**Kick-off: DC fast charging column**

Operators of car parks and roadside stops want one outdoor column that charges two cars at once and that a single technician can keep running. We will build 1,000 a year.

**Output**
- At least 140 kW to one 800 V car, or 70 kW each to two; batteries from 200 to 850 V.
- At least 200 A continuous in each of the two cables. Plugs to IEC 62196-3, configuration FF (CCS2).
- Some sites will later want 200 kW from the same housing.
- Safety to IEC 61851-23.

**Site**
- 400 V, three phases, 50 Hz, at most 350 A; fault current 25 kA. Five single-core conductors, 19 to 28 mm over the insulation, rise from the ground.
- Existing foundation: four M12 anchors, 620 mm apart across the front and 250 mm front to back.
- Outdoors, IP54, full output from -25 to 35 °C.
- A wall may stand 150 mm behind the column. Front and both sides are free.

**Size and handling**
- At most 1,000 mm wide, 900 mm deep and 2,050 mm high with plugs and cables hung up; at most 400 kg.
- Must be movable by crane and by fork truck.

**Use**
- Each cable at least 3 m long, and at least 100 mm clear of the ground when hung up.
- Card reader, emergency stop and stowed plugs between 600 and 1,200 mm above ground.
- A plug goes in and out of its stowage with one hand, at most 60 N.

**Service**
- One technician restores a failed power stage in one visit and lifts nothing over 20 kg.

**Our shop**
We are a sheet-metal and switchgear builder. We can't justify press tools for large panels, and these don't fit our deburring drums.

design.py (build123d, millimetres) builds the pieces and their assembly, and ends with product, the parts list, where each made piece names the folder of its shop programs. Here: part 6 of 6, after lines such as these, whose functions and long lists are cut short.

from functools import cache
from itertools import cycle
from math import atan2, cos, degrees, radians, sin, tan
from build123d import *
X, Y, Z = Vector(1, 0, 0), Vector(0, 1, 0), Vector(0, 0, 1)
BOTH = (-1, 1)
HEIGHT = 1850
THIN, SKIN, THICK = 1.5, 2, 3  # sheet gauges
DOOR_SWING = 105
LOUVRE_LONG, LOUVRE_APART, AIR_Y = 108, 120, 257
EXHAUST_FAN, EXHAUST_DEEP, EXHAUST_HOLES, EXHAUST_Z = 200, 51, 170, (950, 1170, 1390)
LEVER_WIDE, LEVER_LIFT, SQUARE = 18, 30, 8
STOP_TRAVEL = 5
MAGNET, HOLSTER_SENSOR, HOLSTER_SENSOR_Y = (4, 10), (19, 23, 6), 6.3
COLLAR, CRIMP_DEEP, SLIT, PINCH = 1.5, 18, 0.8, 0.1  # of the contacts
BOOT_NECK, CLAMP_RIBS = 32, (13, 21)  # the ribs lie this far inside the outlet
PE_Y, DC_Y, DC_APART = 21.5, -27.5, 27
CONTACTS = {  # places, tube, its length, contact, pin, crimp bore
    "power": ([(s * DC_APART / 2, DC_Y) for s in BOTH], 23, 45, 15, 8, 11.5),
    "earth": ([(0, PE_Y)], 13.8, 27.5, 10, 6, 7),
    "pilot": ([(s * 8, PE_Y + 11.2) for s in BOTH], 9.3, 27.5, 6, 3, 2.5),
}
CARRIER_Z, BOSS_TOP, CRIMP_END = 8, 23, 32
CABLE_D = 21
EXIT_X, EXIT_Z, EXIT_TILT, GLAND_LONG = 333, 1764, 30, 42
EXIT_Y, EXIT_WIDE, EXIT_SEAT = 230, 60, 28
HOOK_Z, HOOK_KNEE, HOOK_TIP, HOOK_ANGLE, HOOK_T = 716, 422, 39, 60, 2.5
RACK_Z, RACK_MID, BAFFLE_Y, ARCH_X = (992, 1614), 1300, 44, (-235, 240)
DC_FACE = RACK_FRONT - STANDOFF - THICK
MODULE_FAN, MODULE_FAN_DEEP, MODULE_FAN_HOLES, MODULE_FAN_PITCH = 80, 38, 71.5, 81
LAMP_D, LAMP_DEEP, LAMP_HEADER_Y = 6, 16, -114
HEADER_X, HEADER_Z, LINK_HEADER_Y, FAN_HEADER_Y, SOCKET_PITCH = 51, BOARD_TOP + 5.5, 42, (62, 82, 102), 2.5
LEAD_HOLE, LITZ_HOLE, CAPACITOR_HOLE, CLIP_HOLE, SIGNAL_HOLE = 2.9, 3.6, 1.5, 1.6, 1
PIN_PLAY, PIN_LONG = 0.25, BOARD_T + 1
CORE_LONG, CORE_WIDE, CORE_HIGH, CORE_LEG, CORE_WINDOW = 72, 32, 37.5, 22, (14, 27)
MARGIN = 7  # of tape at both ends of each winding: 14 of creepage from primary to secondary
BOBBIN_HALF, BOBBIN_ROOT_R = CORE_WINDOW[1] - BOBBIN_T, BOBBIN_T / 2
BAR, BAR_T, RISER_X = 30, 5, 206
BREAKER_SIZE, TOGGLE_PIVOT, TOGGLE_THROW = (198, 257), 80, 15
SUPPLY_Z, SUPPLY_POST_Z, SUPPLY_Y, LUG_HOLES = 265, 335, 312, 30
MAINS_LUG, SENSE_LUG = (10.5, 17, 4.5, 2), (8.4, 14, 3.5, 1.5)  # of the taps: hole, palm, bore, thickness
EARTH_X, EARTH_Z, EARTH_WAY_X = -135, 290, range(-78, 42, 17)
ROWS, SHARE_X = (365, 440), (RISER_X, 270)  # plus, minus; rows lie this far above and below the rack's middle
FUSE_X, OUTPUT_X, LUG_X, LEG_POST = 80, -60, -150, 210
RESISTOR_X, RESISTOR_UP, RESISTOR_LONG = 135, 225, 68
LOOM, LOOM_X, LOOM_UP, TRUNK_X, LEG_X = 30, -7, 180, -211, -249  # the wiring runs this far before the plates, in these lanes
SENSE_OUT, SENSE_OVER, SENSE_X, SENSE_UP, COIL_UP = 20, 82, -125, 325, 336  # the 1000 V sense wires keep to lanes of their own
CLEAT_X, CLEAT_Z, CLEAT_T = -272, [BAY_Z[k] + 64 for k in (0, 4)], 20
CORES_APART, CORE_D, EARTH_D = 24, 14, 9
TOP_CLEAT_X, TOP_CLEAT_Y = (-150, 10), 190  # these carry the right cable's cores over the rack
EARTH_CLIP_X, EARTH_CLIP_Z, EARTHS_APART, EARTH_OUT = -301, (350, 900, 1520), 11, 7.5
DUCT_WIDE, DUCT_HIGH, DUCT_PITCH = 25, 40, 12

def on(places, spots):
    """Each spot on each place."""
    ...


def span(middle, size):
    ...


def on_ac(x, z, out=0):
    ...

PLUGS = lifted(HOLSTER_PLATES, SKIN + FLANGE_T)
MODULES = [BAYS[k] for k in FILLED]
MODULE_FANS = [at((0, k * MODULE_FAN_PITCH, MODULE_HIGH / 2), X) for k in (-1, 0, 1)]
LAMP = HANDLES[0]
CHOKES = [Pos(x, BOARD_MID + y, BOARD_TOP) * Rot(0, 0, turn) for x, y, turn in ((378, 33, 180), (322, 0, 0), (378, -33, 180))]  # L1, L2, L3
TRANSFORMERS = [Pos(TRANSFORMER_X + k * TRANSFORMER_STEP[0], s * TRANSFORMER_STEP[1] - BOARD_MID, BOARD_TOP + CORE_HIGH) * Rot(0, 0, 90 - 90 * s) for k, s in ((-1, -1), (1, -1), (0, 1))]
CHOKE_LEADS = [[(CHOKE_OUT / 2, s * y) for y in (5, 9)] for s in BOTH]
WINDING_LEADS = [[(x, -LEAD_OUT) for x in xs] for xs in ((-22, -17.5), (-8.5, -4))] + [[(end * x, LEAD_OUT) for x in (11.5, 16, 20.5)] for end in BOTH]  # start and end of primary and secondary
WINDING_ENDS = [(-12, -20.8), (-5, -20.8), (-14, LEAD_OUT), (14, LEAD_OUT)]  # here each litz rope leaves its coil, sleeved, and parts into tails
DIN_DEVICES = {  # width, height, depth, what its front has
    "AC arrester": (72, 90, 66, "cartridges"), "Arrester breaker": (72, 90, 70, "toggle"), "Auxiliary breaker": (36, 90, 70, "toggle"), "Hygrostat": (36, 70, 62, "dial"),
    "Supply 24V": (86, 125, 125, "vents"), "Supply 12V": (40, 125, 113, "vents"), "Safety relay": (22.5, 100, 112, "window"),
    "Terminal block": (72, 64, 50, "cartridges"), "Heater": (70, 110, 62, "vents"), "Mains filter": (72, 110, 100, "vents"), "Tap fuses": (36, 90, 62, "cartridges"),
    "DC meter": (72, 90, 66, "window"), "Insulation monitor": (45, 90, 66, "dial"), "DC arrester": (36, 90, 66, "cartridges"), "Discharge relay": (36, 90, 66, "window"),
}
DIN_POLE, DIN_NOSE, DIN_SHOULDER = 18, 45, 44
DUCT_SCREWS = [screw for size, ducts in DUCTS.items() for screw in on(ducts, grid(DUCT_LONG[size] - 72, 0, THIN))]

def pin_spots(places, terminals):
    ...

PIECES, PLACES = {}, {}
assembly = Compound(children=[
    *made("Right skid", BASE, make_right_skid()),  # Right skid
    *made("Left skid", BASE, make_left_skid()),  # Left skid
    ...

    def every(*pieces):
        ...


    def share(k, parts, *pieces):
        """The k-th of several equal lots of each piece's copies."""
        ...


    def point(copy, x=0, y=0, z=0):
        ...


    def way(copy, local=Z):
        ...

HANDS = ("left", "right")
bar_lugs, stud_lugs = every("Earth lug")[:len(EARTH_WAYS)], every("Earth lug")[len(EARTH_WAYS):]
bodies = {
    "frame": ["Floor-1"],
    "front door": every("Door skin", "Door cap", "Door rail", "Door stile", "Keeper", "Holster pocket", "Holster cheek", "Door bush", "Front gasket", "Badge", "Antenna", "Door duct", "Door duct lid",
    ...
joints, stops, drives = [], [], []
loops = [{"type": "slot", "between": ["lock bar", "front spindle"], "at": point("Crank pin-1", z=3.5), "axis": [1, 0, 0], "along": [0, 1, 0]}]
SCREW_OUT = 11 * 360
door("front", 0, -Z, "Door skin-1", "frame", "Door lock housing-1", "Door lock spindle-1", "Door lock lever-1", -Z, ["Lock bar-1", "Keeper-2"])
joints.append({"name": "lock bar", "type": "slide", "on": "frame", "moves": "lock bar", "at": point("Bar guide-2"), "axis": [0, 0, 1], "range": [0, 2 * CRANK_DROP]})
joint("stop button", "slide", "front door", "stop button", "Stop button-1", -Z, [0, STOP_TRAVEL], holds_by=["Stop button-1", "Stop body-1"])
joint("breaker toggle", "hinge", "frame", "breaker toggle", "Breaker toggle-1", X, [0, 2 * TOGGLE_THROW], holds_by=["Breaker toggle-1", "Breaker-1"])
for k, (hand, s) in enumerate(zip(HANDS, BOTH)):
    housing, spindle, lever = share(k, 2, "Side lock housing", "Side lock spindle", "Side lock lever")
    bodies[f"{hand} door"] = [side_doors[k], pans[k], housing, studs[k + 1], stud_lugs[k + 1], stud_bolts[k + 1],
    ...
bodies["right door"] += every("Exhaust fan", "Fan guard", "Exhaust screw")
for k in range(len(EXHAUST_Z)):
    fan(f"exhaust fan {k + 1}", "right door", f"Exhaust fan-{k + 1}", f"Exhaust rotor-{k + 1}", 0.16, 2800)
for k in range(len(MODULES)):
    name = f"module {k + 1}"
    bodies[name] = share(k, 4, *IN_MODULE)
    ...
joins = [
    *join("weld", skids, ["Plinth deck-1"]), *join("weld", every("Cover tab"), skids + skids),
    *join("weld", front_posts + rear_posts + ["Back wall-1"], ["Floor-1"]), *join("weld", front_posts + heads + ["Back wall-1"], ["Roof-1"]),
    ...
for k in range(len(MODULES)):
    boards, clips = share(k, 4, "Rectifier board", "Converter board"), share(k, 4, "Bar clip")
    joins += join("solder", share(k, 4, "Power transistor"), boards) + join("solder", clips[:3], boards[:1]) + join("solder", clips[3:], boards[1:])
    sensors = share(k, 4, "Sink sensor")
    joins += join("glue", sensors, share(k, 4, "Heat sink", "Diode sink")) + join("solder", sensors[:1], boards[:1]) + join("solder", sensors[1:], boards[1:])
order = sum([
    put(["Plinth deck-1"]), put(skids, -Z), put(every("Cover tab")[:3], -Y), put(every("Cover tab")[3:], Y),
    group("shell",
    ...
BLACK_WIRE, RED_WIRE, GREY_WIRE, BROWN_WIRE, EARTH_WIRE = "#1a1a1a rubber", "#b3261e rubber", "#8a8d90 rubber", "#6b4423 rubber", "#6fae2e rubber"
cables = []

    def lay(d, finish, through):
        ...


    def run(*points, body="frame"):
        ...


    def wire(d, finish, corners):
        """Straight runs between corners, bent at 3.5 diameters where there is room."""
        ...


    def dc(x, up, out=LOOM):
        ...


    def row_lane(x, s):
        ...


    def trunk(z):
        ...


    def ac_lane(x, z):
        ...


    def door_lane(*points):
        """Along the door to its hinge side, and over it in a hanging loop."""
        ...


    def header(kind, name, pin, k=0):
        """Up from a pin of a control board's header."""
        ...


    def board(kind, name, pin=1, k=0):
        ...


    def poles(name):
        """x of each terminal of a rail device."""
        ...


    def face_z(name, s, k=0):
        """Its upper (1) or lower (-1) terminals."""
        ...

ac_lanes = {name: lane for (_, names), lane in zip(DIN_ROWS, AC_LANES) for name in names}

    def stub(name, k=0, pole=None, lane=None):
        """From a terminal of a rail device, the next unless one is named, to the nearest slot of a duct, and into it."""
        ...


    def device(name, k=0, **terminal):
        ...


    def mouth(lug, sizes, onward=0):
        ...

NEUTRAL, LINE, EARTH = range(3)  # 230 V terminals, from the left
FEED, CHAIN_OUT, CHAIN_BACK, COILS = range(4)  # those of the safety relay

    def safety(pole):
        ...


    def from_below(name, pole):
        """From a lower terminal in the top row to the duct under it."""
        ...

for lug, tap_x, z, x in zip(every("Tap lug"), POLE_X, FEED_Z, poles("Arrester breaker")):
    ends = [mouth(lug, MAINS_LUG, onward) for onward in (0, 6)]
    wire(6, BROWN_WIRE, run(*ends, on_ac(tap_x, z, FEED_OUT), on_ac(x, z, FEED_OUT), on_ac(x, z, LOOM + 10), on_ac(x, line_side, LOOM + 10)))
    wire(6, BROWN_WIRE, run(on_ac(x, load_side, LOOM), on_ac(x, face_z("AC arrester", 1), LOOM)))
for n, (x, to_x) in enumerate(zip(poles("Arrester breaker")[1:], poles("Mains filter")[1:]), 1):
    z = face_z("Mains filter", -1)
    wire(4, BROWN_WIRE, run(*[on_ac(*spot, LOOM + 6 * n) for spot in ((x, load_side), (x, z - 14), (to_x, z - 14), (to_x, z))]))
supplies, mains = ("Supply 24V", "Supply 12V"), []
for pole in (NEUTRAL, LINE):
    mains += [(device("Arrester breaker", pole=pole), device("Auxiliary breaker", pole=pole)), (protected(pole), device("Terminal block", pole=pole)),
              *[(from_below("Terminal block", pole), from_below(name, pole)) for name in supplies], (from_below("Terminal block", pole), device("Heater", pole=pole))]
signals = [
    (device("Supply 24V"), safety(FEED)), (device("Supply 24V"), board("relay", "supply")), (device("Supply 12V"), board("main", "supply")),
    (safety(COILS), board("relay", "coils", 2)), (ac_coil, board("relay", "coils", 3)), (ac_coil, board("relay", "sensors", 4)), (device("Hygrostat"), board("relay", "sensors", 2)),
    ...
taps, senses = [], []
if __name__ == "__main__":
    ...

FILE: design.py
    for k, s in enumerate(BOTH):
        def sense(*spots):
            """From a terminal, by spots (x, distance from the plate's middle, height), to the sense lane."""
            return run(*[dc(x, s * up, out) for x, up, out in (*spots, (spots[-1][0], SENSE_UP, SENSE_OUT))])

        def live_side(name, pole):
            x, _, z = point(f"{name}-{k + 1}", pole * DIN_POLE / 2, s * DIN_DEVICES[name][1] / 2)
            return sense((x, abs(z - RACK_MID), SENSE_OUT))

        def fused(pole):
            """From the far terminal of a tap fuse, back over its holder."""
            x, _, z = point(f"Tap fuses-{k + 1}", pole * DIN_POLE / 2, -s * DIN_DEVICES["Tap fuses"][1] / 2)
            up = abs(z - RACK_MID)
            return sense((x, up, SENSE_OUT), (x, up - 14, SENSE_OUT), (x, up - 14, SENSE_OVER), (x, SENSE_UP, SENSE_OVER))

        for lug, up, clear, n in zip(share(k, 2, "Sense lug"), ROWS, (SENSE_UP, sum(ROWS) / 2), BOTH):
            x, y, _ = mouth(lug, SENSE_LUG)
            out = DC_FACE - y
            taps.append((sense((x, up, out), (SENSE_X, up, out), (SENSE_X, clear, out), (SENSE_X, clear, SENSE_OUT)), live_side("Tap fuses", n)))
        plus, minus = map(fused, BOTH)
        near, far = span(RESISTOR_UP, RESISTOR_LONG)
        senses += [(pole, live_side(name, n)) for pole, n in zip((plus, minus), BOTH) for name in ("Insulation monitor", "DC arrester", "DC meter")]
        senses += [(plus, live_side("Discharge relay", -1)), (live_side("Discharge relay", 1), sense((RESISTOR_X, far, SENSE_OUT))),
                   (sense(*[(RESISTOR_X - aside, near - off, SENSE_OUT) for aside, off in ((0, 0), (0, 15), (30, 15))]), minus),
                   *[(sense(*[(FUSE_X + n * 27, ROWS[1] - off, out) for off, out in ((BAR / 2, SENSE_OVER), (37, SENSE_OVER), (37, SENSE_OUT))], (FUSE_X + n * 24, ROWS[0], SENSE_OUT)),
                      live_side("DC meter", 3 * n)) for n in BOTH]]
        x, _, z = point(f"Holster sensor-{k + 1}")
        sensor, clear = (point(f"Holster sensor-{k + 1}", z=HOLSTER_SENSOR[2] + off) for off in (0, 14))
        signals += [(board("outlet", "supply", 2, k), board("main", "boards", 2)), (board("outlet", "coils", 1, k), safety(COILS)),
                    *[(source, device(name, k)) for name in ("DC meter", "Insulation monitor") for source in (board("outlet", "meters", 2, k), device("Supply 24V"))],
                    *[(run(dc(OUTPUT_X + 35, s * up), dc(LOOM_X, s * up)) + row_lane(LOOM_X, s), board("outlet", "coils", pin, k)) for pin, up in enumerate(ROWS, 2)],
                    (device("Discharge relay", k), board("outlet", "coils", 4, k)),
                    (door_lane(sensor, clear, (x, clear[1] - 14, 700), (-200, clear[1] - 14, 700), (-200, clear[1] - 14, 770)), board("outlet", "coils", 5, k))]
    for d, finish, pairs in ((4, BROWN_WIRE, mains), (4, GREY_WIRE, signals), (5, RED_WIRE, taps), (3, RED_WIRE, senses)):
        for start, end in pairs:
            wire(d, finish, start + end[::-1])

    def earth_tail(n, z):
        """Down from a way of the earth bar."""
        x, y, top = point(bar_lugs[n], *EARTH_MOUTH)
        return run((x, y, top), (x, y, z))

    def lug_tail(lug, body="frame"):
        return run(point(lug, *EARTH_MOUTH), point(lug, EARTH_MOUTH[0] - 24, 0, EARTH_MOUTH[2]), body=body)

    EARTH_MOUTH, OUTLET_MOUTH = (-28.6, 0, 4.35), (-48.4, 0, 7.35)
    wire(7, EARTH_WIRE, earth_tail(2, 200) + lug_tail(stud_lugs[3])[::-1])
    wire(5, EARTH_WIRE, earth_tail(3, 225) + run((EARTH_X + EARTH_WAY_X[3], 30, 225), (-250, 30, 225)) + run((-275, -8, 260), (-275, -8, 380), body="front door") + lug_tail(stud_lugs[0], "front door")[::-1])
    x, z = poles("AC arrester")[0], face_z("AC arrester", -1)
    wire(7, EARTH_WIRE, lug_tail(bar_lugs[-1]) + run(*[on_ac(x, z - under, out) for under, out in ((70, DUCT_HIGH + 6), (40, DUCT_HIGH + 6), (15, LOOM + 10), (0, LOOM + 10))]))
    for n, name, pole in ((5, "Terminal block", EARTH), (6, "Mains filter", 0)):
        wire(5, EARTH_WIRE, earth_tail(n, 230) + run(*[on_ac(LOOM_X, z, LOOM) for z in (230, ac_lanes[name])]) + stub(name, pole=pole)[::-1])
    for name in supplies:
        wire(4, EARTH_WIRE, from_below("Terminal block", EARTH) + from_below(name, EARTH)[::-1])
    for k in (0, 1):
        wire(5, EARTH_WIRE, earth_tail(4, 230) + ac_lane(LOOM_X, 230) + device("DC arrester", k)[::-1])
        wire(4, EARTH_WIRE, device("DC arrester", k) + device("Insulation monitor", k)[::-1])

    # The hang of the two charging cables, from the gland over the hook to the plug: x, y, z
    HANGS = [
        [(-376, 230, 1670), (-393, 230, 1572), (-405, 230, 1443), (-408, 230, 1345), (-400, 230, 1151), (-382, 230, 908), (-375, 230, 665), (-375, 230, 520), (-383, 230, 373),
         (-392, 230, 264), (-394, 162, 196), (-394, 95, 264), (-393, 95, 450), (-394, 95, 668), (-395, 25, 742), (-396, -45, 668), (-397, -45, 450), (-397, -45, 300),
         (-394, -105, 227), (-357, -165, 257), (-299, -205, 302), (-234, -245, 373), (-169, -290, 519), (-137, -288, 625)],
        [(372, 230, 1670), (383, 230, 1572), (395, 230, 1443), (399, 230, 1330), (392, 230, 1151), (377, 230, 908), (375, 230, 665), (375, 230, 520), (375, 230, 373),
         (378, 230, 256), (380, 162, 188), (381, 95, 256), (382, 95, 450), (384, 95, 668), (384, 25, 742), (384, -45, 668), (382, -45, 450), (381, -45, 288),
         (379, -105, 215), (345, -168, 243), (284, -210, 321), (220, -252, 430), (182, -282, 515), (146, -288, 618)],
    ]
    BOW_X, LEFT_RUN_Z = 165, 1718
    SLACK_X, SLACK_Z = 305, 1500  # each side door's earth strap hangs in a loop that lets the door open fully
    TURNS = {9: -Z, 10: -Y, 11: Z, 13: Z, 14: -Y, 15: -Z, 17: -Z}

    for k, (hand, s) in enumerate(zip(HANDS, BOTH)):
        gland, boot, plug = f"Cable gland-{k + 1}", f"Cable boot-{k + 1}", f"{hand} plug"
        sheath = CLAMP_RIBS[-1] + 5
        down, into = Vector(way(gland)), -Vector(way(boot))
        line = [Vector(p) for p in (point(gland, z=GLAND_LONG), *HANGS[k], point(boot, z=12))]
        free = [("frame", p, TURNS.get(n, (p - a).normalized() + (b - p).normalized())) for n, (a, p, b) in enumerate(zip(line, line[1:], line[2:]))]
        lay(CABLE_D, "#303030 rubber", [("frame", point(gland, z=-10), down), ("frame", line[0], down), *free[:-2], *[(plug, *spot[1:]) for spot in free[-2:]],
                                       (plug, line[-1], into), (plug, point(boot, z=-sheath), into)])

        def to_gland(x, y, z, off=0):
            """Back over the rack to this corner, along to the right, and up in a bow into the gland."""
            rise = -BOW_X if s < 0 else TOP_CLEAT_X[-1] + 60
            return run((x, y, z), (rise, y, z), (s * BOW_X, EXIT_Y + off, point(gland, z=-60)[2]), *[Vector(point(gland, z=out)) + Y * off for out in (-60, -10)])

        cleat_z = point("Cleat-3", z=CLEAT_T / 2)[2]
        for lug, finish, n in zip(share(k, 2, "Outlet lug"), (RED_WIRE, BLACK_WIRE), BOTH):
            x, y, z = point(lug, *OUTLET_MOUTH)
            off = n * CORE_D / 2
            if s < 0:
                lane = CLEAT_X - n * CORES_APART / 2
                onward = run((lane, y, LEFT_RUN_Z)) + to_gland(lane, EXIT_Y + off, LEFT_RUN_Z, off)
            else:
                lane = x - 3.1 * CORE_D
                onward = to_gland(lane, TOP_CLEAT_Y + n * CORES_APART / 2, cleat_z, off)
            wire(CORE_D, finish, run((x, y, z), (lane, y, z)) + onward)
        over_y, over_z = (EXIT_Y, LEFT_RUN_Z + 12) if s < 0 else (TOP_CLEAT_Y, cleat_z + 19)  # earth and pilot lie on the cores
        x, (lane, y, _) = point(bar_lugs[k])[0], point("Earth clip-1", s * EARTHS_APART / 2, 0, EARTH_OUT)
        low, high = 190 + 12 * k, 1752 - 12 * k
        wire(EARTH_D, EARTH_WIRE, earth_tail(k, low) + run((x, y, low), (lane, y, low), (lane, y, high)) + to_gland(CLEAT_X, over_y, high)[:1] + to_gland(-220, over_y, over_z))
        pilot = header("outlet", "cable", 3, k)
        wire(4, GREY_WIRE, pilot + trunk(pilot[0][1].Z)[:1] + trunk(over_z + 7)[:1] + to_gland(TRUNK_X, over_y, over_z + 7))
        door_end, post_end = lug_tail(stud_lugs[k + 1], f"{hand} door"), lug_tail(stud_lugs[k + 4])
        (_, door_y, door_z), (_, post_y, _) = door_end[-1][1], post_end[-1][1]
        wire(4, EARTH_WIRE, door_end + run(*[(s * SLACK_X, *spot) for spot in ((door_y, door_z), (door_y, SLACK_Z), (post_y, SLACK_Z))]) + post_end[::-1])
        for kind, d, knee, bend in (("power", 11, 60, (-50, 100)), ("earth", 7, 46, (-24, 88)), ("pilot", 2.4, 40, (-20, 84))):
            for x, y in CONTACTS[kind][0]:
                core = [PLUGS[k] * Pos(spot) for spot in ((x, y, CRIMP_END - CRIMP_DEEP + 2), (x, y, knee), (x / 2, *bend))]
                finish = {"earth": EARTH_WIRE, "pilot": GREY_WIRE}.get(kind, RED_WIRE if x > 0 else BLACK_WIRE)
                wire(d, finish, run(*core, point(boot, x / 3, 0, -sheath), body=plug))
        for sensor, side_x in zip(share(k, 2, "Contact sensor"), BOTH):
            wire(2, GREY_WIRE, run(point(sensor, 0, 10, 8), point(sensor, 0, 10, 49), PLUGS[k] * Pos(6 * side_x, -38, 100), point(boot, 4 * side_x, 6, -sheath), body=plug))
        for (x, y), leg in ((CONTACTS["pilot"][0][1], 1), (CONTACTS["earth"][0][0], -1)):  # the resistor joins proximity pilot to earth
            resistor = f"Coding resistor-{k + 1}"
            wire(0.8, GREY_WIRE, run(point(resistor, leg, 0, 12), point(resistor, leg, 0, 25), *[PLUGS[k] * Pos(x, y, CRIMP_END + z) for z in (4, -8)], body=plug))
    for k, module in enumerate(MODULES):
        def lead(d, finish, *points):
            wire(d, finish, run(*[module * Pos(p) for p in points], body=f"module {k + 1}"))

        def to_socket(x, y, z, socket_y, *finishes):
            """A core for each pin of a socket behind the fans."""
            for pin, finish in enumerate(finishes):
                pin_y, high = socket_y + pin * SOCKET_PITCH, z + 1.2 * (pin - (len(finishes) - 1) / 2)
                lead(1.2, finish, (x, y, high), (HEADER_X, y, high), (HEADER_X, pin_y, high), (HEADER_X, pin_y, HEADER_Z))

        for spot, socket_y, z in zip(MODULE_FANS, FAN_HEADER_Y, (44, 50, 44)):
            to_socket(MODULE_FAN_DEEP, spot.position.Y + 38, z, socket_y, BLACK_WIRE, RED_WIRE, GREY_WIRE, BROWN_WIRE)  # 0 V, 12 V, tacho, speed
        lead(4, GREY_WIRE, *[(HEADER_X, s * LINK_HEADER_Y, z) for s in BOTH for z in (38, HEADER_Z)[::s]])
        _, y, z = LAMP.position
        to_socket(LAMP_DEEP - SKIN, y, z, LAMP_HEADER_Y, RED_WIRE, BLACK_WIRE)
        for hole in pin_spots(CHOKES, CHOKE_LEADS):
            lead(LEAD_HOLE - PIN_PLAY, "copper", *[hole.position + Z * z for z in (1, -PIN_LONG)])
        for transformer in on([module], TRANSFORMERS):
            for end, pins in zip(WINDING_ENDS, WINDING_LEADS):
                for pin in pins:  # sleeved from the coil to the board
                    tail = [(*end, MARGIN - BOBBIN_HALF), (*end, -BOBBIN_HALF), (*pin, -CORE_HIGH), (*pin, -CORE_HIGH - PIN_LONG)]
                    lay(LITZ_HOLE - PIN_PLAY, BLACK_WIRE, [(f"module {k + 1}", (transformer * Pos(p)).position, -Z) for p in tail])

    fans = [drive["joint"] for drive in drives]
    doors = ("front", *HANDS)
    product = {
        "name": "DC fast charging column 160 kW",
        "yearly": 1000,
        "pieces": PIECES,
        "bodies": bodies,
        "joins": joins,
        "joints": joints,
        "stops": stops,
        "loops": loops,
        "bends": [share(k, 2, "Holster catch", "Plug nose") for k in (0, 1)],
        "drives": drives,
        "tools": [{"on": hook, "at": point(hook, 0, HOOK_T, 35), "payload_kg": 6} for hook in every("Cable hook")],  # each hook carries half a cable
        "carries": [{"on": [hook], "newtons": 60} for hook in every("Cable hook")],
        "cables": cables,
        "order": order,
        "show": [
            {"move": {"left plug": 120, "right plug": 120}, "seconds": 0.7},
            {"move": {"left plug": 0, "right plug": 0}, "seconds": 0.6},
            {"move": {f"{name} lever": LEVER_LIFT for name in doors}, "seconds": 0.3},
            {"move": {f"{name} handle": 90 for name in doors}, "seconds": 0.4},
            {"move": {f"{name} door": DOOR_SWING for name in doors}, "seconds": 1.4},
            {"move": {name: 1080 for name in fans}, "seconds": 1.2, "steady": True},
            {"move": {"stop button": STOP_TRAVEL, "breaker toggle": 2 * TOGGLE_THROW}, "seconds": 0.4},
            {"move": {f"module 3 screw {n}": SCREW_OUT for n in (1, 2)}, "seconds": 0.4},
            {"move": {"module 3": 260}, "seconds": 1},
        ],
        "stands": False,
        "mounted": ["Left skid-1", "Right skid-1"],
        "spec": {
            "size": [882, None, HEIGHT],
            "grams": 345000,
            "volts": 400, "amps": 305, "hz": 50, "ka": 25, "bil_kv": 6, "watts": 160000, "watts_lost": 5000, "cooling": "AF", "ip": 54,
            "hot": {"Heater-1": 85},  # the case of a touch-safe PTC heater
            "flows": [{"of": "air", "in": [-320, AIR_Y, EXHAUST_Z[1]], "out": [260, AIR_Y, EXHAUST_Z[1]]}],  # from the inlet mat through the modules to the exhaust fans
            "mates": [
                ["DIN rail-1", "DIN rail"], ["Auxiliary breaker-1", "DIN foot"], *[[bar, "bar end 30", point(bar, 0, LUG_HOLES / 2, BAR_T), way(bar)] for bar in ("Supply bar-1", "Outer supply bar-1")],
                ["Outlet lug-1", "lug M8"], ["Earth lug-1", "lug M6"],
                ["Cable gland-1", "gland M32"], ["Supply gland-1", "gland M40"], ["Stop body-1", "22 mm device"],
                *[[host, name, point(copy), way(copy)] for host, name, copy in (
                    ("Gland plate-1", "gland hole M40", "Supply gland-1"), ("Gland plate-1", "gland hole M20", "Data gland-1"),
                    ("Exit pocket-1", "gland hole M32", "Cable gland-1"), ("Door skin-1", "22 mm hole", "Stop body-1"))],
                ["Plug nose-1", "type 2 female", point("Plug nose-1", 0, PE_Y, -CONTACTS["earth"][2]), way("Plug nose-1", -Z)],  # at the tubes' ends; CCS2 has the well, earth and pilots, and no AC tubes
            ],
            "swap": {"pull": [-1, 0, 0], "grip": "Module handle-1", "release": "module 1 screw 1", "live": False, "tools": True},
        },
    }
